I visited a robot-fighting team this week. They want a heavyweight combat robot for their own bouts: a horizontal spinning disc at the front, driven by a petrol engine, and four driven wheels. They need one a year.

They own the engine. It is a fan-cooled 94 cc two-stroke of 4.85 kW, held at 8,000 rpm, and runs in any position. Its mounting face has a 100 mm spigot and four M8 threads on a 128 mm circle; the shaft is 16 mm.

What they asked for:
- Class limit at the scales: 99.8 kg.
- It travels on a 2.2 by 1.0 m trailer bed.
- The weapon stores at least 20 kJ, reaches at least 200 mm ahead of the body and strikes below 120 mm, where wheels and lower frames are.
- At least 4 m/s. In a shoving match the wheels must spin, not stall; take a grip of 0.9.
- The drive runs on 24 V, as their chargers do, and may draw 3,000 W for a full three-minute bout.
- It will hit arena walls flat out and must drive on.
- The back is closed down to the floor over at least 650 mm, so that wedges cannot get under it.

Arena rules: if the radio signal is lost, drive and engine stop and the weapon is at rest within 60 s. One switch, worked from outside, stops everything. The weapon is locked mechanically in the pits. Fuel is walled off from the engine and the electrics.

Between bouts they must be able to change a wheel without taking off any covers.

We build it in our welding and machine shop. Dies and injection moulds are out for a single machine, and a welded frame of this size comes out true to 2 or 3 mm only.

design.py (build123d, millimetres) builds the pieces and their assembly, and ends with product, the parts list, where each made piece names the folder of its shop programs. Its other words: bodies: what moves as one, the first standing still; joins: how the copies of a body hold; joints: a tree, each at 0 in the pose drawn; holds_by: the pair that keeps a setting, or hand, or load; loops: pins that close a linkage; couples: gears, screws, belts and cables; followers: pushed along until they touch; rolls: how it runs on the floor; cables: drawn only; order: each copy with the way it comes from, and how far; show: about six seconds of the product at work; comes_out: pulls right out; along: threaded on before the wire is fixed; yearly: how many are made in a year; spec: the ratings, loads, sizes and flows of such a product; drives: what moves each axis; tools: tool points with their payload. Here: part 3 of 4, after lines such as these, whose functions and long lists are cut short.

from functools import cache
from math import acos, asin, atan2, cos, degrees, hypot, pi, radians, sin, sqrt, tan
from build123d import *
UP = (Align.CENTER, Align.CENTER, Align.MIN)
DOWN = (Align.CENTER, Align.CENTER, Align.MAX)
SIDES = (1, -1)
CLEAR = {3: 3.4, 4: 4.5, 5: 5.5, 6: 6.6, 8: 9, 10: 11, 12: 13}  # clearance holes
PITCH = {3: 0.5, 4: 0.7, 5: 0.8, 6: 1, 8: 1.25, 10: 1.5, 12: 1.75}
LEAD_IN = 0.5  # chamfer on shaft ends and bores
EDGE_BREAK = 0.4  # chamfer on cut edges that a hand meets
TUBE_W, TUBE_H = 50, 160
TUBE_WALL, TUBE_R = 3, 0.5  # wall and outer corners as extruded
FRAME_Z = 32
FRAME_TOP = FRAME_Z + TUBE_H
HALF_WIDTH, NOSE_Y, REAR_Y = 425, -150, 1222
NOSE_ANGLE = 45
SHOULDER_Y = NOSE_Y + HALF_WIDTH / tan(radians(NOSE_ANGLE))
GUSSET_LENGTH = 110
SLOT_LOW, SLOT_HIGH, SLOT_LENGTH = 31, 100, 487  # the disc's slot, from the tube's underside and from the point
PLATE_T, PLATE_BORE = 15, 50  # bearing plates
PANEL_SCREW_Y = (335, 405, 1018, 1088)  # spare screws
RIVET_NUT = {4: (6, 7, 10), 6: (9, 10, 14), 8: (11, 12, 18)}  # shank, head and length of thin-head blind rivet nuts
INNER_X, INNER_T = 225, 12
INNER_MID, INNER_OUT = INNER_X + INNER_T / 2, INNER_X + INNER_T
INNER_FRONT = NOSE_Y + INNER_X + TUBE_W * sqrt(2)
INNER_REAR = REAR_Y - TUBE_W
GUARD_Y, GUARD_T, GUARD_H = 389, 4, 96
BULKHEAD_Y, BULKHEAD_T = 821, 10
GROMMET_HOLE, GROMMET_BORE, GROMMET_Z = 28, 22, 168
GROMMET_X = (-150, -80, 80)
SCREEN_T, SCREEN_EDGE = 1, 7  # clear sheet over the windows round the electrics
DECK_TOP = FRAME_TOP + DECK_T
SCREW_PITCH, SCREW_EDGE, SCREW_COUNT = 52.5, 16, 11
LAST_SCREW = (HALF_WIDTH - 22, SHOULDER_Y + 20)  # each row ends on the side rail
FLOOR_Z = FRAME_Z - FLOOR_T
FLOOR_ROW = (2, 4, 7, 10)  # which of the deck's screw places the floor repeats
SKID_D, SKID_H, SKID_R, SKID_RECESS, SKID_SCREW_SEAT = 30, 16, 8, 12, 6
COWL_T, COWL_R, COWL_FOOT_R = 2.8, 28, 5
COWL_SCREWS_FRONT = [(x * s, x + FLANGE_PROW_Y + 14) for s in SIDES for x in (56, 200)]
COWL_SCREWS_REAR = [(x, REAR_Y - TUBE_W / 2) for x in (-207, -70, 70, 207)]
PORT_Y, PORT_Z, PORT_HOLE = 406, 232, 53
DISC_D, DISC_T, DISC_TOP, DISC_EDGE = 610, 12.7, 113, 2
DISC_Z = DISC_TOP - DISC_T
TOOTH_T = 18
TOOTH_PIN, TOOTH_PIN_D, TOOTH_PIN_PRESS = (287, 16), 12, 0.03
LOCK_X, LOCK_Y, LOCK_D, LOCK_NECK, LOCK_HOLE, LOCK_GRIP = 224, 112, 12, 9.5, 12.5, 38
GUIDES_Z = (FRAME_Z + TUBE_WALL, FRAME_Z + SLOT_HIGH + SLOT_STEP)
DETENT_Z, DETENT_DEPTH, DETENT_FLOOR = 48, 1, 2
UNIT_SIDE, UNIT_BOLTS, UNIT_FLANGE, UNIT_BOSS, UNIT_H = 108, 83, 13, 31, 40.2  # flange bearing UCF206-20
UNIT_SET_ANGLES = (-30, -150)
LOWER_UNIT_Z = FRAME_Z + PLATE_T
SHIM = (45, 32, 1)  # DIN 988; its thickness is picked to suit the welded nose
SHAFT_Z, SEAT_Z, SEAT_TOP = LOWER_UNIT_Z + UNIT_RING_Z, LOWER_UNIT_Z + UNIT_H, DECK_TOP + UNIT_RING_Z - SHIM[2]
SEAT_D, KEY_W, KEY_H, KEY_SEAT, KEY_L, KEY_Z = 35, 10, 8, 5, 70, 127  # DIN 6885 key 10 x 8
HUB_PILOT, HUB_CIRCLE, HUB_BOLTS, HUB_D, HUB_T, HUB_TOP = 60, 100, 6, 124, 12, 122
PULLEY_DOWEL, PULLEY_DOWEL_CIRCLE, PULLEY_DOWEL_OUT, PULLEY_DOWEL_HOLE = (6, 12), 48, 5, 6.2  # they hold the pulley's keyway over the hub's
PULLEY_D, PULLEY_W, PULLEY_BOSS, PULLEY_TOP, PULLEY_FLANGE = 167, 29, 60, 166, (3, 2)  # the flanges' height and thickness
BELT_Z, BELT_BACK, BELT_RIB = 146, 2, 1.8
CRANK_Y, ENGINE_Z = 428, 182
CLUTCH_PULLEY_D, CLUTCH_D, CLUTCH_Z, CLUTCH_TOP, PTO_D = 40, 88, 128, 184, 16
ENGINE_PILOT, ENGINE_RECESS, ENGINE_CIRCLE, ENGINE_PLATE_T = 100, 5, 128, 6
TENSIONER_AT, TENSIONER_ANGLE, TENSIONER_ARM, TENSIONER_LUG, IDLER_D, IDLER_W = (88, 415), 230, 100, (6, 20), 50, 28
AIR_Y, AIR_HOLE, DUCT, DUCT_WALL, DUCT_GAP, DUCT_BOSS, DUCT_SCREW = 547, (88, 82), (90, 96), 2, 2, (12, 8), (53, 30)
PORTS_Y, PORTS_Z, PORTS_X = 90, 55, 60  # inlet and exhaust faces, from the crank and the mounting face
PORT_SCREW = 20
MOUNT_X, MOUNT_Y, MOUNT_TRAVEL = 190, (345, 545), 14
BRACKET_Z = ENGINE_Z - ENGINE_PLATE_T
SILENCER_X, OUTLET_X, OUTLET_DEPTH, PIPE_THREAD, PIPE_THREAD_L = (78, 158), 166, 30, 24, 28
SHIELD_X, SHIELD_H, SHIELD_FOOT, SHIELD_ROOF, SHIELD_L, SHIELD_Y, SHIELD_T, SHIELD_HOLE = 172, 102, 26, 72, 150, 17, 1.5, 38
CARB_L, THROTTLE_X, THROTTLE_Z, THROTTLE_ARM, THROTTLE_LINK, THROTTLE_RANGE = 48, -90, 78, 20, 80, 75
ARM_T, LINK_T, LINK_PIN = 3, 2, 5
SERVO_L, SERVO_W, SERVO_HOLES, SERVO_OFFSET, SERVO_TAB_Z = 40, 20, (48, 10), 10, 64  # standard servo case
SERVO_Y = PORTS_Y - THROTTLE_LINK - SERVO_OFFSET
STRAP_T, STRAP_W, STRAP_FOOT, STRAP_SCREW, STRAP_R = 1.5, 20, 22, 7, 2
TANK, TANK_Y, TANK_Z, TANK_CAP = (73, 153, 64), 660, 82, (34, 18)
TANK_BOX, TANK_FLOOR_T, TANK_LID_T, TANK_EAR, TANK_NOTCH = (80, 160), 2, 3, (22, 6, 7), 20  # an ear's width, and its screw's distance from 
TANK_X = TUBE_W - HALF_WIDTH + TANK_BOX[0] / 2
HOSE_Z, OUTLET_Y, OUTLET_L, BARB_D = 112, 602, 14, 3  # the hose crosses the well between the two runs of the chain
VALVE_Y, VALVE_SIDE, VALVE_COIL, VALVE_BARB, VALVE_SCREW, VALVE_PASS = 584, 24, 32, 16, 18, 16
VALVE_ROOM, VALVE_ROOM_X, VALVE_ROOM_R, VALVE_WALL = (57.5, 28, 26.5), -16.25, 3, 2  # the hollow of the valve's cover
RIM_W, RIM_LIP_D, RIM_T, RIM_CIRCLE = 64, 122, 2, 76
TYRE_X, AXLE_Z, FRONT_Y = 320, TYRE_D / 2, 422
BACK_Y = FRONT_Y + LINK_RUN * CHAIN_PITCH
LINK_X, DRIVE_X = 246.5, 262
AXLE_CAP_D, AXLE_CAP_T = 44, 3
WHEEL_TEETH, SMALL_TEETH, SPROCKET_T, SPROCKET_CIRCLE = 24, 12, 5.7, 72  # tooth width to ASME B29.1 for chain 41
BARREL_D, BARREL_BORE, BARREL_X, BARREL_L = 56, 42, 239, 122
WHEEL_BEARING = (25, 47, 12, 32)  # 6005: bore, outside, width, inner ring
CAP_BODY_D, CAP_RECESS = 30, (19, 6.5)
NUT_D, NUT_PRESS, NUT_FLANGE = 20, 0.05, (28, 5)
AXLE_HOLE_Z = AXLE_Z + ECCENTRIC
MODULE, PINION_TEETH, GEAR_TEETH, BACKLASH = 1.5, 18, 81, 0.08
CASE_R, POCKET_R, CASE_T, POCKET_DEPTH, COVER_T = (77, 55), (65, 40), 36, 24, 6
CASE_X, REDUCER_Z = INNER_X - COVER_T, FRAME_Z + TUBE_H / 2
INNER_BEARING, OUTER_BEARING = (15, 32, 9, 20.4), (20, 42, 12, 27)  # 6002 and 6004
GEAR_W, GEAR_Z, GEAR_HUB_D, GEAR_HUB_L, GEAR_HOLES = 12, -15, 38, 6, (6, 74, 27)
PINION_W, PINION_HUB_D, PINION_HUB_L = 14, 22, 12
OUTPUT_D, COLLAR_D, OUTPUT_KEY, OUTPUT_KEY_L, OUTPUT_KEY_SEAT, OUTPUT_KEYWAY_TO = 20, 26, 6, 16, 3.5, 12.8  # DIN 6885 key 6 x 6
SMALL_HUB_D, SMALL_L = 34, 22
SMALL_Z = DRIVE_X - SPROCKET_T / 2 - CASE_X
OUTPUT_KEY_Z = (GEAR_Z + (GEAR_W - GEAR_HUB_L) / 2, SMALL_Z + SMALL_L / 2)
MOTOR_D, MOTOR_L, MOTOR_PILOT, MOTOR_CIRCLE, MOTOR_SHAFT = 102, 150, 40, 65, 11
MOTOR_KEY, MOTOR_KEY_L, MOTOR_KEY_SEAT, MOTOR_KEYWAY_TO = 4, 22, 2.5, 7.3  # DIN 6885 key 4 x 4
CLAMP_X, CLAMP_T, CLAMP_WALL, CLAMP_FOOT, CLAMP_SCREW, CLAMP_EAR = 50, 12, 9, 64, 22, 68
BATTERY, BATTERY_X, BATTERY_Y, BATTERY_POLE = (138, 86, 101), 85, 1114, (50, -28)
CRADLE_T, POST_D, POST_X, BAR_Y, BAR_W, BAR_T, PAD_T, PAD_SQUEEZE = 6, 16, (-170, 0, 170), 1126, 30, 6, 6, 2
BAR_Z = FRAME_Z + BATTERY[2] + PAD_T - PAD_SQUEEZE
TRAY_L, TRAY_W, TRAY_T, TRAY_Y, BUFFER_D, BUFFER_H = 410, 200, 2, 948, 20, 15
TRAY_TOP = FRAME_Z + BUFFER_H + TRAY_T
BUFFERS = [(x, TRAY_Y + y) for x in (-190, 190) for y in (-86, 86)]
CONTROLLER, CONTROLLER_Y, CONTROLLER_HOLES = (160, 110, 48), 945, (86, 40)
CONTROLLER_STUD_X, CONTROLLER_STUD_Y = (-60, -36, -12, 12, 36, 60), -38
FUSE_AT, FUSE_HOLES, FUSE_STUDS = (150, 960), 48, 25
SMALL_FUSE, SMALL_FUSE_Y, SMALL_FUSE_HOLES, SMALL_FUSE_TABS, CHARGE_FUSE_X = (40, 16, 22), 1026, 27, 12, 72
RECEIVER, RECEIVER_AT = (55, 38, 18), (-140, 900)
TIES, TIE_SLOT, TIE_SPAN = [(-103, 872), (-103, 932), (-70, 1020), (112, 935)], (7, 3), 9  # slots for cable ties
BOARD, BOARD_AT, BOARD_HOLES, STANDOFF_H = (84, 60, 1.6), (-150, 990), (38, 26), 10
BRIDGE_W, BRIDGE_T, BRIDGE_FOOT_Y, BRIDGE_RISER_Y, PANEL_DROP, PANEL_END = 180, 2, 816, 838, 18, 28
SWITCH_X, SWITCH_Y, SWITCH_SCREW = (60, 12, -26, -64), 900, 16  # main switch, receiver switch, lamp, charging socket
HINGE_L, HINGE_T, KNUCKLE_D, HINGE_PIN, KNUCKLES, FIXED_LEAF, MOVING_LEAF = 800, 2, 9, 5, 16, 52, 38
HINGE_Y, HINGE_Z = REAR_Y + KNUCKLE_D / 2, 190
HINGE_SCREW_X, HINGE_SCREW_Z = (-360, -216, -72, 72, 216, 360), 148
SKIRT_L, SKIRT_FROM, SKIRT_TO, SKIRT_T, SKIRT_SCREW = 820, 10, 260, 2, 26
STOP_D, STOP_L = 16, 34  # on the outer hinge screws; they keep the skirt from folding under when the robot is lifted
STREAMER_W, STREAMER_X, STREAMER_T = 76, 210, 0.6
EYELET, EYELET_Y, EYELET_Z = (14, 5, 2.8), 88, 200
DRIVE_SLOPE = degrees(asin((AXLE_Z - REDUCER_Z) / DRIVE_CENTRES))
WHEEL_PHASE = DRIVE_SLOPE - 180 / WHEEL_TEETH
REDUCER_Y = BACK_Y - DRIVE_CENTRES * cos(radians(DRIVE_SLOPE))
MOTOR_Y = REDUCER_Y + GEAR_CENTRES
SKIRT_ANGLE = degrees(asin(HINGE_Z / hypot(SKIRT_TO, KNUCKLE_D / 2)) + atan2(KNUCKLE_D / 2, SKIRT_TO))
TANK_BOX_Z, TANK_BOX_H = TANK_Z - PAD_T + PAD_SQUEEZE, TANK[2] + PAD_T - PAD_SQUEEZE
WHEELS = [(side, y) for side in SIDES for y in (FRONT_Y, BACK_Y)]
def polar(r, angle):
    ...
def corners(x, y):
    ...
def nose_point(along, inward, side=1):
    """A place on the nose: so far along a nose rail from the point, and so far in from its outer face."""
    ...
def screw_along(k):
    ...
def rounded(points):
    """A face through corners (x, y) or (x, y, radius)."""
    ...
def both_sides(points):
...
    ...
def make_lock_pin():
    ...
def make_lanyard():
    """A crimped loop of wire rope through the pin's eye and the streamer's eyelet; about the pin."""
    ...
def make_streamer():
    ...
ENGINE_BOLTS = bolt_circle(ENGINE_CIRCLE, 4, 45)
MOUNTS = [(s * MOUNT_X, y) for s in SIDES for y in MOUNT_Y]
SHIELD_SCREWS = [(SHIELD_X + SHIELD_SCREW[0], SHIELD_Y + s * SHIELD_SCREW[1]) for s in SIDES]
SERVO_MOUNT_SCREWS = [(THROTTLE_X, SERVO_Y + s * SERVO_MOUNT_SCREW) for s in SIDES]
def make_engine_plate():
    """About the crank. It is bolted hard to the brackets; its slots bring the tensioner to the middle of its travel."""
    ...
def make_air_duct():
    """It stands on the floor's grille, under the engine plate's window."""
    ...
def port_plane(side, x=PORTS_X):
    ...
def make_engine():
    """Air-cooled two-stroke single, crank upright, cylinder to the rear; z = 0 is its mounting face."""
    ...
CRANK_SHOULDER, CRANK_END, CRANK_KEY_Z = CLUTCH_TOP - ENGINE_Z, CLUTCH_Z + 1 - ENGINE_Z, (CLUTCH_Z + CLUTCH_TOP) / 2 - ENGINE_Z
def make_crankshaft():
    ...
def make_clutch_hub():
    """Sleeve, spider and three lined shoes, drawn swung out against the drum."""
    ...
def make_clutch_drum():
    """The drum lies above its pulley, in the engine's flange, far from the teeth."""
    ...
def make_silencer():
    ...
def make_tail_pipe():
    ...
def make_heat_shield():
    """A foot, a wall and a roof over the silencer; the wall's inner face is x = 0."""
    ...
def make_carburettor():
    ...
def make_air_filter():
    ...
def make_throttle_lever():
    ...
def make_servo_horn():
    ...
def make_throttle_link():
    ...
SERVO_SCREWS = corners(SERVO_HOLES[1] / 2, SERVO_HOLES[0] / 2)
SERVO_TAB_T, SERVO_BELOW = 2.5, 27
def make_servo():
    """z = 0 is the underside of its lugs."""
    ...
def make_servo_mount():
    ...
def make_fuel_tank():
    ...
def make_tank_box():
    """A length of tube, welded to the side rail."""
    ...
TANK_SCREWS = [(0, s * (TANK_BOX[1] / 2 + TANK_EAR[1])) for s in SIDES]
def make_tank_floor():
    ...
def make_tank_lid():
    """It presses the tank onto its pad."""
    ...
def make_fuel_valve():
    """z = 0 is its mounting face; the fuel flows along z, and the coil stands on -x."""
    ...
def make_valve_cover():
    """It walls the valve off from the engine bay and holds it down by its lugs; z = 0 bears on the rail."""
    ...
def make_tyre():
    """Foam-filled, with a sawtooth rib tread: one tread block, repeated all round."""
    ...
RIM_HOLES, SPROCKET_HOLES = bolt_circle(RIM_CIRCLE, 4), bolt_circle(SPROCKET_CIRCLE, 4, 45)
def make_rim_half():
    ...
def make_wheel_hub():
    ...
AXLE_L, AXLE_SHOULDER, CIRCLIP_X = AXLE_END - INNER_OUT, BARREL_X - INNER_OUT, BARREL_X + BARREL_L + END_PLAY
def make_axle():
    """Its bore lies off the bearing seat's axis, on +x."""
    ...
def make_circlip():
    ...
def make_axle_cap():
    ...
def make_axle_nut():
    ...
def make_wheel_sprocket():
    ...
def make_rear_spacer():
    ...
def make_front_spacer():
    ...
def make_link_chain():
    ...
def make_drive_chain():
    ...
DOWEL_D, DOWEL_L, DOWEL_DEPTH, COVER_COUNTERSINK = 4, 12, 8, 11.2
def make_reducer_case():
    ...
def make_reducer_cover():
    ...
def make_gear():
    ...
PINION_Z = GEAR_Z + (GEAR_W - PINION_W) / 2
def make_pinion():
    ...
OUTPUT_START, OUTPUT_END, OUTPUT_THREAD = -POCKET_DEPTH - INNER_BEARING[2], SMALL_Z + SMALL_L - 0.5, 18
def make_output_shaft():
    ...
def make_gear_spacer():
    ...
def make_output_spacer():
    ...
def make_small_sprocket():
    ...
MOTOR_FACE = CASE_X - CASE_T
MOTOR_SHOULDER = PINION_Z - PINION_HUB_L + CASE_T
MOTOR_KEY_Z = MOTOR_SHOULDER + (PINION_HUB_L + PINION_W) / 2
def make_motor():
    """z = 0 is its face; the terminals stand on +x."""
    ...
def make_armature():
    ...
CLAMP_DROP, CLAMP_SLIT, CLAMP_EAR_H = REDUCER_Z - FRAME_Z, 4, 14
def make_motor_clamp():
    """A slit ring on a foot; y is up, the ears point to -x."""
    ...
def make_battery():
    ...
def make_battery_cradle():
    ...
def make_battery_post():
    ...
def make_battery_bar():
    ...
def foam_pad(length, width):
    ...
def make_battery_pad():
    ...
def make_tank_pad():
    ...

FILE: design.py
CONTROLLER_SCREWS = [(x, CONTROLLER_Y + y) for x, y in corners(*CONTROLLER_HOLES)]
FUSE_SCREWS = [(FUSE_AT[0], FUSE_AT[1] + s * FUSE_HOLES) for s in SIDES]
RECEIVER_SCREWS = [(RECEIVER_AT[0], RECEIVER_AT[1] + s * (RECEIVER[1] / 2 + STRAP_FOOT - STRAP_SCREW)) for s in SIDES]
SMALL_FUSE_SCREWS = [(x + s * SMALL_FUSE_HOLES, SMALL_FUSE_Y) for x in (0, CHARGE_FUSE_X) for s in SIDES]
TRAY_NUTS = CONTROLLER_SCREWS + FUSE_SCREWS + SMALL_FUSE_SCREWS + RECEIVER_SCREWS
BOARD_SCREWS = [(BOARD_AT[0] + x, BOARD_AT[1] + y) for x, y in corners(*BOARD_HOLES)]


def make_tray():
    with BuildPart() as tray:
        with BuildSketch():
            RectangleRounded(TRAY_L, TRAY_W, 12)
            with Locations((0, CONTROLLER_Y - TRAY_Y)):
                RectangleRounded(130, 84, 12, mode=Mode.SUBTRACT)
            with Locations(*[(x, y - TRAY_Y + s * TIE_SPAN / 2) for x, y in TIES for s in SIDES]):
                SlotOverall(*TIE_SLOT, mode=Mode.SUBTRACT)
        extrude(amount=TRAY_T)
        for places, d in [(BUFFERS, CLEAR[6]), (TRAY_NUTS, CLINCH[4][0]), (BOARD_SCREWS, STANDOFF_D)]:
            with Locations(*[(x, y - TRAY_Y) for x, y in places]):
                Hole(d / 2)
    return tray.part


def make_tray_buffer():
    with BuildPart() as buffer:
        Cylinder(BUFFER_D / 2, BUFFER_H, align=UP)
        with Locations((0, 0, 0), (0, 0, BUFFER_H)):
            Hole(6 / 2, 6.5)
    return buffer.part


LUG_T = 3


def make_speed_controller():
    length, width, height = CONTROLLER
    with BuildPart() as controller:
        Box(length, width, height, align=UP)
        Box(length + 26, width, LUG_T, align=UP)
        with Locations((0, 14, height)):  # cooling fins
            with GridLocations(12, 0, 13, 1):
                Box(6, width - 40, 12, align=DOWN, mode=Mode.SUBTRACT)
        with Locations(*[(x, CONTROLLER_STUD_Y, height) for x in CONTROLLER_STUD_X]):
            Cylinder(6, 8, align=UP)
        with Locations((-length / 2, 0, 24)):  # signal socket
            Box(8, 18, 8, mode=Mode.SUBTRACT)
        with Locations(*corners(*CONTROLLER_HOLES)):
            Hole(CLEAR[4] / 2)
    return controller.part


def make_fuse_holder():
    with BuildPart() as holder:
        Box(34, 2 * FUSE_HOLES + 14, LUG_T, align=UP)
        Box(34, 2 * FUSE_STUDS + 26, 22, align=UP)
        with Locations((0, 0, 22)):
            Box(19, 28, 9, align=UP)
            with Locations(*[(0, s * FUSE_STUDS) for s in SIDES]):
                Cylinder(6, 10, align=UP)
        with Locations(*[(0, s * FUSE_HOLES) for s in SIDES]):
            Hole(CLEAR[4] / 2)
    return holder.part


def blade_fuse():
    length, width, height = SMALL_FUSE
    with BuildPart() as holder:
        Box(2 * SMALL_FUSE_HOLES + 12, width, LUG_T, align=UP)
        Box(length, width, height - 8, align=UP)
        Box(19, 6, height, align=UP)  # blade fuse
        with Locations(*[(s * SMALL_FUSE_TABS, 0) for s in SIDES]):  # tabs 6.3
            Box(0.8, 6.3, height, align=UP)
        with Locations(*[(s * SMALL_FUSE_HOLES, 0) for s in SIDES]):
            Hole(CLEAR[4] / 2)
    return holder.part


def make_receiver():
    with BuildPart() as receiver:
        Box(*RECEIVER, align=UP)
        fillet(receiver.edges().filter_by(Axis.X), 2.5)
        with Locations((RECEIVER[0] / 2, 0, RECEIVER[2] / 2)):  # channel sockets
            Box(10, 28, 9, mode=Mode.SUBTRACT)
    return receiver.part


def make_receiver_pad():
    return foam_pad(RECEIVER[0], RECEIVER[1] - 4)


STRAP_H = RECEIVER[2] + PAD_T - PAD_SQUEEZE


def make_receiver_strap():
    """A hat-shaped strap."""
    t, r, half = STRAP_T, STRAP_R, RECEIVER[1] / 2
    with BuildPart() as hat:
        with BuildSketch(Plane.YZ):
            inside = [(-half - STRAP_FOOT, 0), (-half, 0, r + t), (-half, STRAP_H, r)]
            outside = [(-half - t, STRAP_H + t, r + t), (-half - t, t, r), (-half - STRAP_FOOT, t)]
            add(rounded(both_sides(inside) + both_sides(outside[::-1])[::-1]))
        extrude(amount=STRAP_W / 2, both=True)
        with Locations(*[(0, s * (half + STRAP_FOOT - STRAP_SCREW)) for s in SIDES]):
            Hole(CLEAR[4] / 2)
    return hat.part


def make_failsafe_board():
    with BuildPart() as board:
        Box(*BOARD, align=UP)
        with Locations(*corners(*BOARD_HOLES)):
            Hole(3.2 / 2)
    return board.part


TAIL = on_facet("tail", (0, SWITCH_Y, 0), (0, 0, 1))
PANEL = Plane(TAIL.origin + (0, 0, DECK_TOP) - TAIL.z_dir * PANEL_DROP, x_dir=(1, 0, 0), z_dir=TAIL.z_dir)  # its upper face; y runs down the slope
PANEL_SLOPE = degrees(asin(PANEL.z_dir.Y))
PANEL_KNEE = (BRIDGE_RISER_Y - PANEL.origin.Y) / cos(radians(PANEL_SLOPE))
SWITCH_SCREWS = [(SWITCH_X[0] + s * SWITCH_SCREW, 0) for s in SIDES]
PANEL_HOLES = [((SWITCH_X[0], 0), MAIN_KEY_D + 1), *[(place, CLEAR[4]) for place in SWITCH_SCREWS], *[((x, 0), PUSH_SWITCH_D + 0.4) for x in SWITCH_X[1:]]]


def on_panel(x, y=0, z=0):
    return tuple(PANEL.from_local_coords((x, y, z)))


def make_bridge():
    """Foot, riser and panel of one sheet; z = 0 is the bulkhead's upper edge."""
    t, r = BRIDGE_T, STRAP_R
    inner_knee = PANEL_KNEE + t * tan(radians(45 + PANEL_SLOPE / 2))
    knee, top, under, crook = [(y, z - FRAME_TOP) for _, y, z in (on_panel(0, PANEL_KNEE), on_panel(0, PANEL_END), on_panel(0, PANEL_END, -t), on_panel(0, inner_knee, -t))]
    with BuildPart() as bridge:
        with BuildSketch(Plane.YZ):
            add(rounded([(BRIDGE_FOOT_Y, 0), (BRIDGE_FOOT_Y, t), (BRIDGE_RISER_Y, t, r), (*knee, r + t), top, under, (*crook, r), (BRIDGE_RISER_Y + t, 0, r + t)]))
        extrude(amount=BRIDGE_W / 2, both=True)
        with Locations(*BULKHEAD_SCREWS):
            Hole((CLEAR[5] + 0.5) / 2, 2 * t)
        add([drilled(d, t + 1, Vector(on_panel(*place)) - (0, 0, FRAME_TOP), -PANEL.z_dir) for place, d in PANEL_HOLES], mode=Mode.SUBTRACT)
    return bridge.part


def make_main_switch():
    """Worked by a hexagon key from above; z = 0 is its mounting face."""
    with BuildPart() as switch:
        Box(44, 44, 32, align=DOWN)
        Cylinder(MAIN_KEY_D / 2, 14, align=UP)
        with BuildSketch(Plane.XY.offset(14)):
            RegularPolygon(2, 6, major_radius=False)
        extrude(amount=-8, mode=Mode.SUBTRACT)
        with Locations(*[(s * 12, 0, -32) for s in SIDES]):
            Cylinder(5, 10, align=DOWN)
        with Locations(*[(s * SWITCH_SCREW, 0) for s in SIDES]):
            Hole(4 / 2, 9)
    return switch.part


PANEL_TAIL = 22


def panel_unit(*head):
    """Switch, lamp and socket share one M12 barrel; z = 0 is the panel's face."""
    r = PUSH_SWITCH_D / 2
    with BuildPart() as barrel:
        add(turned([*head, (r + 2, 2), (r + 2, 0), (r, 0), (r, -14), (r - 1, -14), (r - 1, -PANEL_TAIL), (0, -PANEL_TAIL)]))
    return barrel.part


def make_receiver_switch():
    return panel_unit((0, 8), (4, 8), (4, 2))


def make_power_lamp():
    return panel_unit((0, 7), (5, 7, 4), (5, 2))


def make_charging_socket():
    return panel_unit((0, -9), (2.8, -9), (2.8, 2))


def make_grommet():
    r, bore = GROMMET_HOLE / 2, GROMMET_BORE / 2
    with BuildPart() as grommet:
        add(turned([(bore, -2), (r + 2, -2), (r + 2, 0), (r, 0), (r, BULKHEAD_T), (r + 2, BULKHEAD_T), (r + 2, BULKHEAD_T + 2), (bore, BULKHEAD_T + 2)]))
    return grommet.part


# ================================================================ Skirt: x along the hinge pin, y down the leaf

def hinge_leaf(width, first, side):
    """Every second knuckle of a continuous hinge, with the leaf tangent on that side."""
    r, step = KNUCKLE_D / 2, HINGE_L / KNUCKLES
    with BuildPart() as leaf:
        with BuildSketch(Plane.YZ):
            Circle(r)
            with Locations((width / 2, side * (r - HINGE_T / 2))):
                Rectangle(width, HINGE_T)
        extrude(amount=HINGE_L / 2, both=True)
        with Locations(*[((k + 0.5) * step - HINGE_L / 2, 0, 0) for k in range(1 - first, KNUCKLES, 2)]):
            Box(step + 0.2, 2 * r + 3, 2 * r + 1, mode=Mode.SUBTRACT)
    return leaf.part


def make_fixed_leaf():
    with BuildPart() as leaf:
        add(hinge_leaf(FIXED_LEAF, 0, -1))
        Cylinder(HINGE_PIN / 2, HINGE_L, rotation=(0, 90, 0))
        with Locations(*[(x, HINGE_Z - HINGE_SCREW_Z) for x in HINGE_SCREW_X]):
            Hole(CLEAR[6] / 2)
    return leaf.part


SKIRT_SCREWS = [(x, SKIRT_SCREW) for x in (-330, -198, -66, 66, 198, 330)]


def make_moving_leaf():
    with BuildPart() as leaf:
        add(hinge_leaf(MOVING_LEAF, 1, 1))
        Cylinder(HINGE_PIN / 2 + 0.05, HINGE_L, rotation=(0, 90, 0), mode=Mode.SUBTRACT)
        with Locations(*SKIRT_SCREWS):
            Hole(CLEAR[5] / 2)
    return leaf.part


def make_skirt():
    with BuildPart() as skirt:
        extrude(rounded(both_sides([(SKIRT_L / 2, SKIRT_FROM, 5), (SKIRT_L / 2 - 30, SKIRT_TO, 20)])), SKIRT_T)
        chamfer(skirt.faces().filter_by(Plane.XY).edges(), EDGE_BREAK)
        with Locations(*SKIRT_SCREWS):
            Hole(CLEAR[5] / 2)
    return skirt.part


def make_skirt_stop():
    return ring(STOP_D, CLEAR[6], STOP_L, LEAD_IN)


# ================================================================ Standard parts

@cache
def screw(kind, d, length):
    """ISO 4762 cap, ISO 7380 button, ISO 10642 countersunk or ISO 4026 set screw; z = 0 bears on the work."""
    r, c = d / 2, min(0.12 * d, 0.6)
    key = {3: 2.5, 4: 3, 5: 4, 6: 5, 8: 6, 10: 8, 12: 10}[d]
    if kind == "cap":
        head, top = {3: 5.5, 4: 7, 5: 8.5, 6: 10, 8: 13, 10: 16, 12: 18}[d] / 2, d
        crown = [(r, 0), (head, 0), (head, 0.9 * d), (head - 0.08 * d, top)]
    elif kind == "button":
        head, top, key = {3: 5.7, 4: 7.6, 5: 9.5, 6: 10.5, 8: 14, 10: 17.5}[d] / 2, 0.55 * d, 0.62 * d
        crown = [(r, 0), (head, 0), (head, 0.15 * top), (0.78 * head, 0.8 * top, 0.45 * d), (0.45 * head, top)]
    elif kind == "countersunk":
        top, key = 0, 0.6 * d
        crown = [(r, -0.62 * d), (1.12 * d, 0)]
    else:
        top, key, crown = 0, 0.5 * d, [(r, 0)]
    with BuildPart() as part:
        add(turned([(0, -length), (r - c, -length), (r, c - length), *crown, (0, top)]))
        with BuildSketch(Plane.XY.offset(top)):
            RegularPolygon(key / 2, 6, major_radius=False)
        extrude(amount=-0.4 * d, mode=Mode.SUBTRACT)
    return part.part


@cache
def lock_nut(d):
    """ISO 7040."""
    flats, high, collar = {5: (8, 4.7, 6.2)}[d]
    with BuildPart() as nut:
        with BuildSketch():
            RegularPolygon(flats / 2, 6, major_radius=False)
        extrude(amount=high)
        Cylinder(0.46 * flats, collar, align=UP)
        Hole(d / 2)
    return nut.part


def make_switch_nut():
    with BuildPart() as nut:
        with BuildSketch():
            RegularPolygon(16 / 2, 6, major_radius=False)
        extrude(amount=3)
        Hole(PUSH_SWITCH_D / 2)
    return nut.part


def clinch_nut(d):
    shank, body = CLINCH[d]
    with BuildPart() as nut:
        Cylinder(body / 2, 2, align=UP)
        Cylinder(shank / 2, 0.9, align=DOWN)
        Hole(d / 2)
    return nut.part


def rivet_nut(d):
    shank, head, length = RIVET_NUT[d]
    with BuildPart() as nut:
        add(turned([(d / 2, 0), (head / 2, 0), (shank / 2, (shank - head) / 2), (shank / 2, -length), (d / 2, -length)]))
    return nut.part


def make_duct_insert():
    outside, d, length = INSERT
    with BuildPart() as insert:
        Cylinder(outside / 2, length, align=DOWN)
        Hole(d / 2)
    return insert.part


def key(width, height, length):
    """DIN 6885 A, along z; it stands on x = 0."""
    with BuildPart() as part:
        with BuildSketch(Plane((0, 0, 0), x_dir=(0, 0, 1), z_dir=(1, 0, 0))):
            SlotOverall(length, width)
        extrude(amount=height)
    return part.part


def dowel(d, length):
    with BuildPart() as pin:
        Cylinder(d / 2, length, align=UP)
        chamfer(pin.edges().filter_by(GeomType.CIRCLE), d / 10)
    return pin.part


def bearing_rings(bore, outside, width, inner):
    return ring(inner, bore, width, LEAD_IN), ring(outside, inner + 0.4, width, LEAD_IN)


# ================================================================ Places

def at(x, y, z, turn=0):
    return Location((x, y, z), turn)


def facing(way, x, y, z):
    """A place whose z axis looks that way."""
    return Plane((x, y, z), z_dir=way).location


def under(x, y, z):
    return facing((0, 0, -1), x, y, z)


def across(side, x, y, z, turn=0):
    """A place on an axis across the robot: z looks outward, x to the rear and turned up by that angle."""
    return Plane((side * x, y, z), x_dir=(0, *polar(1, turn)), z_dir=(side, 0, 0)).location


def on_wheels(x, which=WHEELS):
    return [across(side, x, y, AXLE_Z, WHEEL_PHASE) for side, y in which]


def on_axles(x, z=AXLE_Z):
    """The eccentrics point up: the middle of the chains' setting."""
    return [across(side, x, y, z, 90) for side, y in WHEELS]


def on_reducers(z=0, x=0, y=0):
    return [across(side, CASE_X + z, REDUCER_Y + x, REDUCER_Z + y) for side in SIDES]


def on_motors(z=0, turn=0):
    return [across(side, MOTOR_FACE + z, MOTOR_Y, REDUCER_Z, turn) for side in SIDES]


def each(places, offsets, z=0, flip=False):
    return [place * (under(x, y, z) if flip else at(x, y, z)) for place in places for x, y in offsets]


FRONT_WHEELS, REAR_WHEELS = WHEELS[0::2], WHEELS[1::2]
PINION_TURN = 180 / PINION_TEETH + 80  # a gap faces the gear, and the set screw looks up
ON_ENGINE = at(0, CRANK_Y, ENGINE_Z)
ON_HINGE = Location((0, HINGE_Y, HINGE_Z), (-SKIRT_ANGLE, 0, 0))
IDLE = 180 - THROTTLE_RANGE / 2
SERVO_AXIS, LEVER_AXIS = ((THROTTLE_X, CRANK_Y + y, ENGINE_Z + THROTTLE_Z) for y in (PORTS_Y - THROTTLE_LINK, PORTS_Y))
LINK_PINS = [(x + polar(THROTTLE_ARM, IDLE)[0], y + polar(THROTTLE_ARM, IDLE)[1], z + ARM_T) for x, y, z in (SERVO_AXIS, LEVER_AXIS)]
PANEL_SCREWS = [(s * (HALF_WIDTH - TUBE_W / 2), y) for s in SIDES for y in PANEL_SCREW_Y]
STOP_X, PLAIN_HINGE_X = (HINGE_SCREW_X[0], HINGE_SCREW_X[-1]), HINGE_SCREW_X[1:-1]
GUSSET_LEG = GUSSET_LENGTH / sqrt(2)
TOOTH_PIN_L = 35
WASHER = (12, 6.4, 1.6)  # ISO 7089 M6
UNITS_Z = (LOWER_UNIT_Z, DECK_TOP)
BRACE_AT = (*nose_point(TUBE_WALL, TUBE_WALL), FRAME_Z + SLOT_HIGH + BRACE_H / 2)
TURNED_OVER = Location((0, 0, 0), (180, 0, 0))
INTO_NOSE = Vector(*polar(1, 180 - NOSE_ANGLE))  # across the right nose rail
ON_DETENT = facing(INTO_NOSE, LOCK_X, LOCK_Y, DETENT_Z)
ON_PORT = at(0, 0, DECK_TOP) * COWL_PORTS[0][0].location

ON_PANEL, ON_TANK, ON_VALVE = PANEL.location, at(TANK_X, TANK_Y, TANK_BOX_Z), across(1, -INNER_X, VALVE_Y, HOSE_Z)
SCREEN_SCREWS = ([facing((-s, 0, 0), s * (INNER_X - SCREEN_T), y, z) for s in SIDES for y, z in RAIL_SCREEN_SCREWS]
                 + [facing((0, 1, 0), x, BULKHEAD_Y + BULKHEAD_T + SCREEN_T, z) for x, z in BULKHEAD_SCREEN_SCREWS])
SHAFT_ENDS, END_WASHER_T = [under(0, CRANK_Y, CLUTCH_Z)] + on_reducers(SMALL_Z + SMALL_L), 4

# Rivet nuts: the piece that each sits in, and its place
NOSE_RAILS, SIDE_RAILS = {1: "Right nose rail-1", -1: "Left nose rail-1"}, {1: "Right side rail-1", -1: "Left side rail-1"}
RIVET_NUTS = ([(NOSE_RAILS[s], at(*nose_point(screw_along(k), SCREW_EDGE, s), FRAME_TOP)) for k in RAIL_ROW for s in SIDES]
              + [(SIDE_RAILS[s], at(s * LAST_SCREW[0], LAST_SCREW[1], FRAME_TOP)) for s in SIDES]
              + [("Rear rail-1", at(x, y, FRAME_TOP)) for x, y in COWL_SCREWS_REAR]
              + [(NOSE_RAILS[s], under(*nose_point(screw_along(k), SCREW_EDGE, s), FRAME_Z)) for k in RAIL_ROW if k in FLOOR_ROW for s in SIDES]
              + [("Rear rail-1", under(x, y, FRAME_Z)) for x, y in FLOOR_REAR_SCREWS]
              + [("Rear rail-1", facing((0, 1, 0), x, REAR_Y, HINGE_SCREW_Z)) for x in HINGE_SCREW_X]
              + [("Deck-1", at(x, y, DECK_TOP)) for x, y in COWL_SCREWS_FRONT])


def placed(piece, places):
    return [place * piece for place in places]


if __name__ == "__main__":
    wheel_inner, wheel_outer = bearing_rings(*WHEEL_BEARING)
    case_inner, case_outer = bearing_rings(*INNER_BEARING)
    cover_inner, cover_outer = bearing_rings(*OUTER_BEARING)
    wheel_bearings = [across(side, x, y, AXLE_Z) for side, y in WHEELS for x in (BARREL_X, BARREL_X + BARREL_L - WHEEL_BEARING[2])]
    assembly = Compound(children=[
        # Welded frame
        at(0, NOSE_Y, FRAME_Z, 90 - NOSE_ANGLE) * make_right_nose_rail(),  # Right nose rail-1
        at(0, NOSE_Y, FRAME_Z, 90 + NOSE_ANGLE) * make_left_nose_rail(),  # Left nose rail-1
        at(HALF_WIDTH, SHOULDER_Y, FRAME_Z, 90) * make_right_side_rail(),  # Right side rail-1
        at(-HALF_WIDTH, SHOULDER_Y, FRAME_Z, 90) * make_left_side_rail(),  # Left side rail-1
        at(HALF_WIDTH, REAR_Y, FRAME_Z, 180) * make_rear_rail(),  # Rear rail-1
        *placed(make_corner_gusset(), [at(HALF_WIDTH - TUBE_W - GUSSET_LEG, INNER_REAR, FRAME_Z, -45), at(TUBE_W - HALF_WIDTH, INNER_REAR - GUSSET_LEG, FRAME_Z, 45)]),  # Corner gusset
        at(INNER_OUT, INNER_FRONT, FRAME_Z, 90) * make_right_inner_rail(),  # Right inner rail-1
        at(-INNER_OUT, INNER_FRONT, FRAME_Z, 90) * make_left_inner_rail(),  # Left inner rail-1
        Location((0, GUARD_Y + GUARD_T, FRAME_Z), (90, 0, 0)) * make_guard_bulkhead(),  # Guard bulkhead-1
        Location((0, BULKHEAD_Y + BULKHEAD_T, FRAME_Z), (90, 0, 0)) * make_bulkhead(),  # Bulkhead-1
        *placed(make_bearing_plate(), [at(0, 0, FRAME_Z), at(0, 0, FRAME_TOP - PLATE_T)]),  # Bearing plate
        *placed(make_nose_brace(), [at(*BRACE_AT, 90 - NOSE_ANGLE), at(*BRACE_AT, 90 + NOSE_ANGLE) * TURNED_OVER]),  # Nose brace
        at(LOCK_X, LOCK_Y, GUIDES_Z[0], 90 - NOSE_ANGLE) * make_lower_pin_guide(),  # Lower pin guide-1
        at(LOCK_X, LOCK_Y, GUIDES_Z[1], 90 - NOSE_ANGLE) * make_upper_pin_guide(),  # Upper pin guide-1
        *placed(make_engine_bracket(), [at(INNER_X * x / MOUNT_X, y, BRACKET_Z, 180 * (x > 0)) * TURNED_OVER for x, y in MOUNTS]),  # Engine bracket
        ON_TANK * make_tank_box(),  # Tank box-1
        ON_TANK * at(0, 0, -TANK_FLOOR_T) * make_tank_floor(),  # Tank floor-1
        *placed(rivet_nut(6), [place for _, place in RIVET_NUTS]),  # Rivet nut
        *placed(rivet_nut(4), [at(x, y, FRAME_TOP) for x, y in PANEL_SCREWS]),  # Panel nut
        *placed(screw("button", 4, 10), [at(x, y, FRAME_TOP) for x, y in PANEL_SCREWS]),  # Panel screw
        *placed(make_grommet(), [facing((0, 1, 0), x, BULKHEAD_Y, GROMMET_Z) for x in GROMMET_X]),  # Grommet
        *placed(make_rail_screen(), [across(1, x, 0, 0) for x in (INNER_X - SCREEN_T, -INNER_X)]),  # Rail screen
        Location((0, BULKHEAD_Y + BULKHEAD_T + SCREEN_T, 0), (90, 0, 0)) * make_bulkhead_screen(),  # Bulkhead screen-1
        *placed(screw("button", 4, 8), SCREEN_SCREWS),  # Screen screw
        # Deck, floor and cowl
        at(0, 0, FRAME_TOP) * make_deck(),  # Deck-1
        *placed(screw("button", 6, 16), [at(x, y, DECK_TOP) for x, y in DECK_SCREWS]),  # Deck screw
        at(0, 0, FRAME_TOP) * make_bridge(),  # Bridge-1
        *placed(screw("button", 5, 12), [at(x, y, FRAME_TOP + BRIDGE_T) for x, y in BULKHEAD_SCREWS]),  # Bridge screw
        at(0, 0, FLOOR_Z) * make_floor(),  # Floor-1
        *placed(screw("button", 6, 16), [under(x, y, FLOOR_Z) for x, y in FLOOR_SCREWS + CLAMP_SCREWS]),  # Floor screw
        under(*SKID_AT, FLOOR_Z) * make_skid(),  # Skid-1
        under(*SKID_AT, FLOOR_Z - SKID_SCREW_SEAT) * screw("cap", 6, 20),  # Skid screw-1
        at(0, 0, DECK_TOP) * make_cowl(),  # Cowl-1
        ON_PORT * make_port_ring(),  # Port ring-1
        *placed(ring(*WASHER), [at(x, y, DECK_TOP + COWL_T) for x, y in COWL_SCREWS]),  # Cowl washer
        *placed(screw("button", 6, 20), [at(x, y, DECK_TOP + COWL_T + WASHER[2]) for x, y in COWL_SCREWS]),  # Cowl screw
        # Weapon
        at(0, 0, DISC_Z) * make_disc(),  # Disc-1
        *placed(make_tooth(), [at(0, 0, DISC_Z - TOOTH_T, a) for a in TEETH]),  # Tooth
        *placed(screw("cap", 12, 30), [at(x, y, DISC_TOP) for x, y in DISC_TOOTH_BOLTS]),  # Tooth bolt
        *placed(dowel(TOOTH_PIN_D, TOOTH_PIN_L), [at(x, y, DISC_Z - TOOTH_T) for x, y in DISC_TOOTH_PINS]),  # Shear pin
        *placed(make_shear_bush(), [at(x, y, DISC_Z) for x, y in DISC_BUSHES]),  # Shear bush
        at(0, 0, SEAT_Z) * make_disc_hub(),  # Disc hub-1
        *placed(screw("cap", 10, 25), [at(x, y, DISC_TOP) for x, y in HUB_HOLES]),  # Hub bolt
        at(0, 0, SHAFT_Z) * make_weapon_shaft(),  # Weapon shaft-1
        at(SEAT_D / 2 - KEY_SEAT, 0, KEY_Z) * key(KEY_W, KEY_H, KEY_L),  # Weapon key-1
        at(0, 0, HUB_TOP) * make_weapon_pulley(),  # Weapon pulley-1
        *placed(dowel(*PULLEY_DOWEL), [at(x, y, HUB_TOP - PULLEY_DOWEL_OUT) for x, y in PULLEY_DOWELS]),  # Pulley dowel
        at(0, 0, PULLEY_TOP) * make_shaft_spacer(),  # Shaft spacer-1
        at(0, 0, SEAT_TOP) * ring(*SHIM),  # Shim-1
        *placed(make_flange_housing(), [at(0, 0, z) for z in UNITS_Z]),  # Flange housing
        *placed(make_bearing_insert(), [at(0, 0, z) for z in UNITS_Z]),  # Bearing insert
        *placed(screw("set", 6, 6), [at(0, 0, z) * set_screw_plane(a).location for z in UNITS_Z for a in UNIT_SET_ANGLES]),  # Insert set screw
        *placed(screw("button", 10, 25), [at(x, y, LOWER_UNIT_Z + UNIT_FLANGE) for x, y in UNIT_HOLES]),  # Lower bearing bolt
        *placed(screw("button", 10, 30), [at(x, y, DECK_TOP + UNIT_FLANGE) for x, y in UNIT_HOLES]),  # Upper bearing bolt
        at(0, 0, BELT_Z) * make_belt(),  # Belt-1
        at(LOCK_X, LOCK_Y, DECK_TOP) * make_lock_pin(),  # Lock pin-1
        ON_DETENT * at(0, 0, PLUNGER_AT) * make_plunger(),  # Plunger-1
        ON_DETENT * at(0, 0, BALL_AT) * make_plunger_ball(),  # Plunger ball-1
        at(LOCK_X, LOCK_Y, DECK_TOP) * make_lanyard(),  # Lanyard-1
        at(STREAMER_X, 0, 0) * make_streamer(),  # Streamer-1
        at(STREAMER_X, EYELET_Y, EYELET_Z) * ring(*EYELET, LEAD_IN),  # Eyelet-1
        # Engine
        *placed(rivet_nut(8), [at(x, y, BRACKET_Z) for x, y in MOUNTS]),  # Mount nut
        at(0, CRANK_Y, ENGINE_Z - ENGINE_PLATE_T) * make_engine_plate(),  # Engine plate-1
        *placed(ring(24, 8.4, 2), [at(x, y, ENGINE_Z) for x, y in MOUNTS]),  # Wide washer
        *placed(screw("button", 8, 25), [at(x, y, ENGINE_Z + 2) for x, y in MOUNTS]),  # Mount screw
        ON_ENGINE * make_engine(),  # Engine-1
        ON_ENGINE * make_crankshaft(),  # Crankshaft-1
        *placed(screw("button", 8, 16), each([ON_ENGINE], ENGINE_BOLTS, -ENGINE_PLATE_T, True)),  # Engine screw
        ON_ENGINE * at(PTO_D / 2 - 3, 0, CRANK_KEY_Z) * key(5, 5, 40),  # Crank key-1
        at(0, CRANK_Y, CLUTCH_Z) * make_clutch_hub(),  # Clutch hub-1
        at(0, CRANK_Y, CLUTCH_Z) * make_clutch_drum(),  # Clutch drum-1
        *placed(ring(23, 8.4, END_WASHER_T), SHAFT_ENDS),  # End washer
        *placed(screw("button", 8, 20), [end * at(0, 0, END_WASHER_T) for end in SHAFT_ENDS]),  # End screw
        at(*TENSIONER_AT, BRACKET_Z, TENSIONER_ANGLE) * make_tensioner(),  # Tensioner-1
        at(*IDLER_AT, BELT_Z - IDLER_W / 2) * make_idler(),  # Idler-1
        at(*TENSIONER_AT, ENGINE_Z) * screw("button", 8, 20),  # Tensioner screw-1
        at(0, AIR_Y, FRAME_Z) * make_air_duct(),  # Air duct-1
        *placed(make_duct_insert(), [under(x, y, FRAME_Z) for x, y in DUCT_SCREWS]),  # Duct insert
        *placed(screw("button", 4, 8), [under(x, y, FLOOR_Z) for x, y in DUCT_SCREWS]),  # Duct screw
        ON_ENGINE * make_silencer(),  # Silencer-1
        *placed(screw("cap", 6, 20), each([ON_ENGINE * port_plane(1).location], [(s * PORT_SCREW, 0) for s in SIDES], 8)),  # Silencer screw
        facing((1, 0, 0), OUTLET_X, PORT_Y, PORT_Z) * make_tail_pipe(),  # Tail pipe-1
        ON_ENGINE * at(SHIELD_X, SHIELD_Y, 0) * make_heat_shield(),  # Heat shield-1
        *placed(screw("button", 5, 8), each([ON_ENGINE], SHIELD_SCREWS, SHIELD_T)),  # Shield screw
        ON_ENGINE * make_carburettor(),  # Carburettor-1
        *placed(screw("cap", 5, 60), each([ON_ENGINE * port_plane(-1).location], [(s * PORT_SCREW, 0) for s in SIDES], CARB_L)),  # Carburettor screw
        ON_ENGINE * port_plane(-1, PORTS_X + CARB_L + 6).location * make_air_filter(),  # Air filter-1
        at(*LEVER_AXIS, IDLE) * make_throttle_lever(),  # Throttle lever-1
        ON_ENGINE * at(THROTTLE_X, SERVO_Y, 0) * make_servo_mount(),  # Servo mount-1
        *placed(screw("button", 5, 16), each([ON_ENGINE], SERVO_MOUNT_SCREWS, -ENGINE_PLATE_T, True)),  # Servo mount screw
        ON_ENGINE * at(THROTTLE_X, SERVO_Y, SERVO_TAB_Z) * make_servo(),  # Servo-1
        at(*SERVO_AXIS, IDLE) * make_servo_horn(),  # Servo horn-1
        *placed(screw("cap", 3, 10), each([ON_ENGINE * at(THROTTLE_X, SERVO_Y, SERVO_TAB_Z)], SERVO_SCREWS, SERVO_TAB_T)),  # Servo screw
        at(*LINK_PINS[0], 90) * at(THROTTLE_LINK / 2, 0, 0.1) * make_throttle_link(),  # Throttle link-1
        *placed(ring(7, 3.2, 0.5), [at(x, y, z + LINK_T + 0.2) for x, y, z in LINK_PINS]),  # Link washer
        *placed(screw("button", 3, 6), [at(x, y, z + LINK_T + 0.7) for x, y, z in LINK_PINS]),  # Link screw
        # Fuel
        ON_TANK * make_tank_pad(),  # Tank pad-1
        at(TANK_X, TANK_Y, TANK_Z) * make_fuel_tank(),  # Fuel tank-1
        ON_TANK * at(0, 0, TANK_BOX_H) * make_tank_lid(),  # Tank lid-1
        *placed(clinch_nut(5), each([ON_TANK], TANK_SCREWS, -TANK_FLOOR_T, True)),  # Tank nut
        *placed(screw("cap", 5, 80), each([ON_TANK], TANK_SCREWS, TANK_BOX_H + TANK_LID_T)),  # Tank screw
        ON_VALVE * make_fuel_valve(),  # Fuel valve-1
        ON_VALVE * make_valve_cover(),  # Valve cover-1
        *placed(screw("cap", 4, 40), [facing((1, 0, 0), VALVE_ROOM[2] + VALVE_WALL - INNER_X, y, z) for y, z in VALVE_SCREWS]),  # Valve screw
        # Wheels: right front, right rear, left front, left rear
        *placed(make_tyre(), on_wheels(TYRE_X)),  # Tyre
        *placed(make_rim_half(), [place * turn for place in on_wheels(TYRE_X) for turn in (TURNED_OVER, at(0, 0, 0))]),  # Rim half
        *placed(screw("cap", 8, 16), each(on_wheels(TYRE_X), RIM_HOLES, RIM_T)),  # Rim screw
        *placed(make_wheel_hub(), on_wheels(BARREL_X)),  # Wheel hub
        *placed(wheel_inner, wheel_bearings),  # Wheel bearing inner ring
        *placed(wheel_outer, wheel_bearings),  # Wheel bearing outer ring
        *placed(make_wheel_sprocket(), on_wheels(LINK_X - SPROCKET_T / 2) + on_wheels(DRIVE_X - SPROCKET_T / 2, REAR_WHEELS)),  # Wheel sprocket
        *placed(make_front_spacer(), on_wheels(LINK_X + SPROCKET_T / 2, FRONT_WHEELS)),  # Front spacer
        *placed(make_rear_spacer(), on_wheels(LINK_X + SPROCKET_T / 2, REAR_WHEELS)),  # Rear spacer
        *placed(screw("button", 6, 30), each(on_wheels(LINK_X - SPROCKET_T / 2), SPROCKET_HOLES, 0, True)),  # Sprocket screw
        *placed(make_axle(), on_axles(INNER_OUT)),  # Axle
        *placed(make_circlip(), on_axles(CIRCLIP_X)),  # Circlip
        *placed(make_axle_nut(), on_axles(INNER_X - NUT_FLANGE[1], AXLE_HOLE_Z)),  # Axle nut
        *placed(make_axle_cap(), on_axles(HALF_WIDTH, AXLE_HOLE_Z)),  # Axle cap
        *placed(screw("cap", 12, 200), on_axles(HALF_WIDTH + AXLE_CAP_T - CAP_RECESS[1], AXLE_HOLE_Z)),  # Axle screw
        *placed(make_link_chain(), [across(1, s * LINK_X, FRONT_Y, AXLE_Z) for s in SIDES]),  # Link chain
        *placed(make_drive_chain(), [across(1, s * DRIVE_X, BACK_Y, AXLE_Z, 180 + DRIVE_SLOPE) for s in SIDES]),  # Drive chain
        # Reducers and motors: right, left
        *placed(make_reducer_case(), on_reducers()),  # Reducer case
        *placed(make_reducer_cover(), on_reducers()),  # Reducer cover
        *placed(dowel(DOWEL_D, DOWEL_L), each(on_reducers(), CASE_DOWELS, 1 - DOWEL_DEPTH)),  # Case dowel
        *placed(screw("countersunk", 5, 16), each(on_reducers(), COVER_SCREWS, COVER_T)),  # Cover screw
        *placed(ring(*WASHER), each(on_reducers(), CASE_BOLTS, -CASE_T, True)),  # Reducer washer
        *placed(screw("cap", 6, 55), each(on_reducers(), CASE_BOLTS, -CASE_T - WASHER[2], True)),  # Reducer bolt
        *placed(case_inner, on_reducers(OUTPUT_START)),  # Case bearing inner ring
        *placed(case_outer, on_reducers(OUTPUT_START)),  # Case bearing outer ring
        *placed(cover_inner, on_reducers()),  # Cover bearing inner ring
        *placed(cover_outer, on_reducers()),  # Cover bearing outer ring
        *placed(make_output_shaft(), on_reducers()),  # Output shaft
        *placed(key(OUTPUT_KEY, OUTPUT_KEY, OUTPUT_KEY_L), [place for z in OUTPUT_KEY_Z for place in on_reducers(z, OUTPUT_D / 2 - OUTPUT_KEY_SEAT)]),  # Output key
        *placed(make_gear(), on_reducers(GEAR_Z)),  # Gear
        *placed(make_gear_spacer(), on_reducers(GEAR_Z + GEAR_W)),  # Gear spacer
        *placed(make_output_spacer(), on_reducers(OUTER_BEARING[2])),  # Output spacer
        *placed(make_small_sprocket(), on_reducers(SMALL_Z)),  # Small sprocket
        *placed(make_motor(), on_motors(0, 90)),  # Motor
        *placed(make_armature(), on_motors(0, PINION_TURN)),  # Armature
        *placed(screw("button", 6, 20), each(on_motors(), MOTOR_BOLTS, CASE_T - POCKET_DEPTH)),  # Motor screw
        *placed(key(MOTOR_KEY, MOTOR_KEY, MOTOR_KEY_L), [place * at(MOTOR_SHAFT / 2 - MOTOR_KEY_SEAT, 0, 0) for place in on_motors(MOTOR_KEY_Z, PINION_TURN)]),  # Motor key
        *placed(make_pinion(), on_motors(CASE_T + PINION_Z, PINION_TURN)),  # Pinion
        *placed(screw("set", 4, 4), [place * facing((1, 0, 0), PINION_HUB_D / 2, 0, 0) for place in on_motors(MOTOR_SHOULDER + PINION_HUB_L / 2, PINION_TURN)]),  # Pinion set screw
        *placed(make_motor_clamp(), [across(1, s * CLAMP_X - CLAMP_T / 2, MOTOR_Y, REDUCER_Z) for s in SIDES]),  # Motor clamp
        *placed(screw("cap", 6, 25), [at(s * CLAMP_X, MOTOR_Y - CLAMP_EAR, REDUCER_Z + CLAMP_EAR_H) for s in SIDES]),  # Pinch screw
        # Electrics
        at(0, BATTERY_Y, FRAME_Z) * make_battery_cradle(),  # Battery cradle-1
        *placed(make_battery(), [at(s * BATTERY_X, BATTERY_Y, FRAME_Z) for s in SIDES]),  # Battery
        *placed(make_battery_post(), [at(x, y, FRAME_Z + CRADLE_T) for x, y in POSTS]),  # Battery post
        at(0, BAR_Y, BAR_Z) * make_battery_bar(),  # Battery bar-1
        *placed(make_battery_pad(), [at(s * BATTERY_X, BAR_Y, BAR_Z - PAD_T) for s in SIDES]),  # Battery pad
        *placed(screw("button", 6, 20), [under(x, y, FLOOR_Z) for x, y in POSTS] + [at(x, y, BAR_Z + BAR_T) for x, y in POSTS]),  # Post screw
        *placed(make_tray_buffer(), [at(x, y, FRAME_Z) for x, y in BUFFERS]),  # Tray buffer
        *placed(screw("button", 6, 8), [under(x, y, FLOOR_Z) for x, y in BUFFERS] + [at(x, y, TRAY_TOP) for x, y in BUFFERS]),  # Buffer screw
        at(0, TRAY_Y, TRAY_TOP - TRAY_T) * make_tray(),  # Tray-1
        *placed(clinch_nut(4), [under(x, y, TRAY_TOP - TRAY_T) for x, y in TRAY_NUTS]),  # Tray nut
        *placed(screw("cap", 4, 8), [at(x, y, TRAY_TOP + (STRAP_T if (x, y) in RECEIVER_SCREWS else LUG_T)) for x, y in TRAY_NUTS]),  # Tray screw
        at(0, CONTROLLER_Y, TRAY_TOP) * make_speed_controller(),  # Speed controller-1
        at(*FUSE_AT, TRAY_TOP) * make_fuse_holder(),  # Fuse holder-1
        at(0, SMALL_FUSE_Y, TRAY_TOP) * blade_fuse(),  # Board fuse-1
        at(CHARGE_FUSE_X, SMALL_FUSE_Y, TRAY_TOP) * blade_fuse(),  # Charging fuse-1
        at(*RECEIVER_AT, TRAY_TOP) * make_receiver_pad(),  # Receiver pad-1
        at(*RECEIVER_AT, TRAY_TOP + PAD_T - PAD_SQUEEZE) * make_receiver(),  # Receiver-1
        at(*RECEIVER_AT, TRAY_TOP) * make_receiver_strap(),  # Receiver strap-1
        *placed(ring(STANDOFF_D, 3, STANDOFF_H), [at(x, y, TRAY_TOP - TRAY_T) for x, y in BOARD_SCREWS]),  # Standoff
        at(*BOARD_AT, TRAY_TOP - TRAY_T + STANDOFF_H) * make_failsafe_board(),  # Failsafe board-1
        *placed(screw("button", 3, 6), [at(x, y, TRAY_TOP - TRAY_T + STANDOFF_H + BOARD[2]) for x, y in BOARD_SCREWS]),  # Board screw
        ON_PANEL * at(SWITCH_X[0], 0, -BRIDGE_T) * make_main_switch(),  # Main switch-1
        *placed(screw("cap", 4, 10), each([ON_PANEL], SWITCH_SCREWS)),  # Switch screw
        ON_PANEL * at(SWITCH_X[1], 0, 0) * make_receiver_switch(),  # Receiver switch-1
        ON_PANEL * at(SWITCH_X[2], 0, 0) * make_power_lamp(),  # Power lamp-1
        ON_PANEL * at(SWITCH_X[3], 0, 0) * make_charging_socket(),  # Charging socket-1
        *placed(make_switch_nut(), [ON_PANEL * under(x, 0, -BRIDGE_T) for x in SWITCH_X[1:]]),  # Switch nut
        # Skirt
        Location((0, HINGE_Y, HINGE_Z), (-90, 0, 0)) * make_fixed_leaf(),  # Fixed leaf-1
        ON_HINGE * make_moving_leaf(),  # Moving leaf-1
        *placed(screw("button", 6, 16), [facing((0, 1, 0), x, REAR_Y + HINGE_T, HINGE_SCREW_Z) for x in PLAIN_HINGE_X]),  # Hinge screw
        *placed(make_skirt_stop(), [facing((0, 1, 0), x, REAR_Y + HINGE_T, HINGE_SCREW_Z) for x in STOP_X]),  # Skirt stop
        *placed(screw("button", 6, 50), [facing((0, 1, 0), x, REAR_Y + HINGE_T + STOP_L, HINGE_SCREW_Z) for x in STOP_X]),  # Stop screw

        ON_HINGE * at(0, 0, KNUCKLE_D / 2) * make_skirt(),  # Skirt-1
        *placed(screw("button", 5, 12), each([ON_HINGE], SKIRT_SCREWS, KNUCKLE_D / 2 + SKIRT_T)),  # Skirt screw
        *placed(lock_nut(5), each([ON_HINGE], SKIRT_SCREWS, KNUCKLE_D / 2 - HINGE_T, True)),  # Skirt nut
    ])


# ================================================================ Product

ALU, HARD_ALU, SHEET_ALU, STEEL = "aluminium 6061-T6", "aluminium 7075-T6", "aluminium 5052-H32", "alloy steel 42CrMo4"
X, Y, Z = (1, 0, 0), (0, 1, 0), (0, 0, 1)
BACK, FRONT, ABOVE, BELOW = Y, (0, -1, 0), Z, (0, 0, -1)
HANDS = [(1, "right", 1), (2, "left", -1)]
BRIGHT_SCREWS = ("Deck screw", "Cowl screw", "Panel screw", "Axle screw", "Tooth bolt", "Upper bearing bolt", "Floor screw", "Hinge screw", "Stop screw", "Skirt screw")


def made(material, finish, *names, **more):
    return {name: {"folder": name.lower().replace(" ", "_"), "material": material, "finish": finish, **more} for name in names}


def standard(size, *names):
    return {name: {"bought": size, **({"finish": "zinc steel"} if name in BRIGHT_SCREWS else {})} for name in names}


def unit(what, finish, grams, *threads, **more):
    return {"bought": what, "finish": finish, "grams": grams, **({"threads": list(threads)} if threads else {}), **more}


def thread(d, start, way, length, male=False, pitch=None):
    return {"male": male, "d": d, "pitch": pitch or PITCH[d], "from": list(start), "to": list(Vector(start) + Vector(way) * length)}


def copies(name, *numbers):
    return [f"{name}-{n}" for group in numbers for n in ([group] if isinstance(group, int) else group)]


def every(name, count):
    return copies(name, range(1, count + 1))


def share(name, k, count):
    """The k-th set of so many copies."""
    return copies(name, range((k - 1) * count + 1, k * count + 1))


def put(names, way=None, travel=0, **more):
    return {"put": [names] if isinstance(names, str) else names, **({"from": way, "travel": travel} if way else {}), **more}


def bearing(where, k):
    return [f"{where} bearing inner ring-{k}", f"{where} bearing outer ring-{k}"]


def hinge(name, at, axis, on="frame", **more):
    return {"name": name, "type": "hinge", "on": on, "moves": name, "at": at, "axis": axis, **more}


def lead(d, finish, *points):
    """A cable along straight runs, its corners rounded to four diameters."""
    points = [Vector(p) for p in points]
    ways = [(b - a).normalized() for a, b in zip(points, points[1:])]
    through = [(points[0], ways[0])]
    for corner, before, after in zip(points[1:], ways, ways[1:]):
        back = 4 * d * tan(radians(before.get_angle(after)) / 2)
        through += [(corner - before * back, before), (corner + after * back, after)]
    return {"d": d, "finish": finish, "through": [["frame", list(p), list(w)] for p, w in through + [(points[-1], ways[-1])]]}


def wheel_parts(k):
    sprockets = copies("Wheel sprocket", k) + (copies("Wheel sprocket", 4 + k // 2) if k % 2 == 0 else [])
    spacer = f"Rear spacer-{k // 2}" if k % 2 == 0 else f"Front spacer-{(k + 1) // 2}"
    return sprockets, spacer


def wheel_body(k):
    sprockets, spacer = wheel_parts(k)
    return [f"Wheel hub-{k}", f"Tyre-{k}", spacer, *sprockets, *share("Rim half", k, 2), *share("Rim screw", k, 4), *share("Sprocket screw", k, 4),
            *share("Wheel bearing outer ring", k, 2)]


def wheel_steps(k, side):
    out, inward = (side, 0, 0), (-side, 0, 0)
    sprockets, spacer = wheel_parts(k)
    return [{"group": f"wheel {k}", "steps": [
        put(f"Wheel hub-{k}"), put(bearing("Wheel", 2 * k - 1), inward, 15), put(bearing("Wheel", 2 * k), out, 15),
        *[put(name, inward, 30) for name in (*sprockets[1:], spacer, sprockets[0])], put(share("Sprocket screw", k, 4), inward, 45),
        put(f"Rim half-{2 * k - 1}", out, 95), put(f"Tyre-{k}", out, 100), put(f"Rim half-{2 * k}", out, 60), put(share("Rim screw", k, 4), out, 70),
        put(f"Axle-{k}", inward, 145), put(f"Circlip-{k}", out, 20)]},
        put(f"@wheel {k}", BELOW, 240), put(f"Axle cap-{k}", out, 55), put(f"Axle screw-{k}", out, 210)]


def reducer_steps(k, side):
    out, inward, radial = (side, 0, 0), (-side, 0, 0), (0, *polar(1, PINION_TURN))
    return [
        {"group": f"motor {k}", "steps": [put([f"Motor-{k}", f"Armature-{k}"]), put(f"Motor key-{k}", radial, 10), put(f"Pinion-{k}", out, 30),
                                          put(f"Pinion set screw-{k}", radial, 10), put(f"Motor clamp-{k}", inward, 30)]},
        {"group": f"output {k}", "steps": [put(f"Output shaft-{k}"), put(bearing("Case", k), inward, 15), put(f"Output key-{k}", BACK, 10), put(f"Gear-{k}", out, 90),
                                           put(f"Gear spacer-{k}", out, 70), put(bearing("Cover", k), out, 65)]},
        {"group": f"reducer {k}", "steps": [
            put(f"Reducer case-{k}"), put(share("Case dowel", k, 2), out, 15), put(f"@motor {k}", inward, 40),
            put(share("Motor screw", k, 4), out, 50), put(f"@output {k}", out, 40), put(f"Reducer cover-{k}", out, 70), put(share("Cover screw", k, 3), out, 20),
            put(f"Output spacer-{k}", out, 55), put(f"Output key-{k + 2}", BACK, 10), put(f"Small sprocket-{k}", out, 25), put(f"End washer-{k + 1}", out, 10),
            put(f"End screw-{k + 1}", out, 25)]},
        put(f"@reducer {k}", path=[[-65 * side, 0, 0], [0, 0, 170]]),
        put(share("Reducer washer", k, 4), path=[[-15 * side, 0, 0], [0, -10, 0], [0, 0, 170]]), put(share("Reducer bolt", k, 4), inward, 60)]


def rivet_nuts(way, on_deck=False):
    return [f"Rivet nut-{n}" for n, (rail, place) in enumerate(RIVET_NUTS, 1) if (rail == "Deck-1") == on_deck and Plane(place).z_dir.dot(Vector(way)) > 0.9]


ENGINE_NAME = "weapon motor: fan-cooled two-stroke petrol engine, one cylinder, 94 cc, 4.85 kW, magneto ignition with rev limiter at 8000 rpm and kill tab"
CLUTCH_NAME = "centrifugal clutch, three shoes, bore 16, with one-way bearing for engine braking and ten-groove PJ pulley 40"
TENSIONER_NAME = "spring belt tensioner, 8 N m, arm 100, 30 degrees of travel, with flat idler 50 on sealed ball bearings"
PLUNGER_NAME = "spring plunger M8 x 16 with 4.5 ball, 18 to 31 N, stainless"
MOTOR_NAME = "permanent-magnet DC motor 24 V 1190 W 3000 rpm, short duty"
SERVO_NAME = "standard radio servo 5 V 0.9 N m"
CARB_NAME = "diaphragm carburettor 20 mm with return spring, idle stop and gasket"
UNIT_NAME = "four-bolt flange bearing unit UCF206-20, sealed"
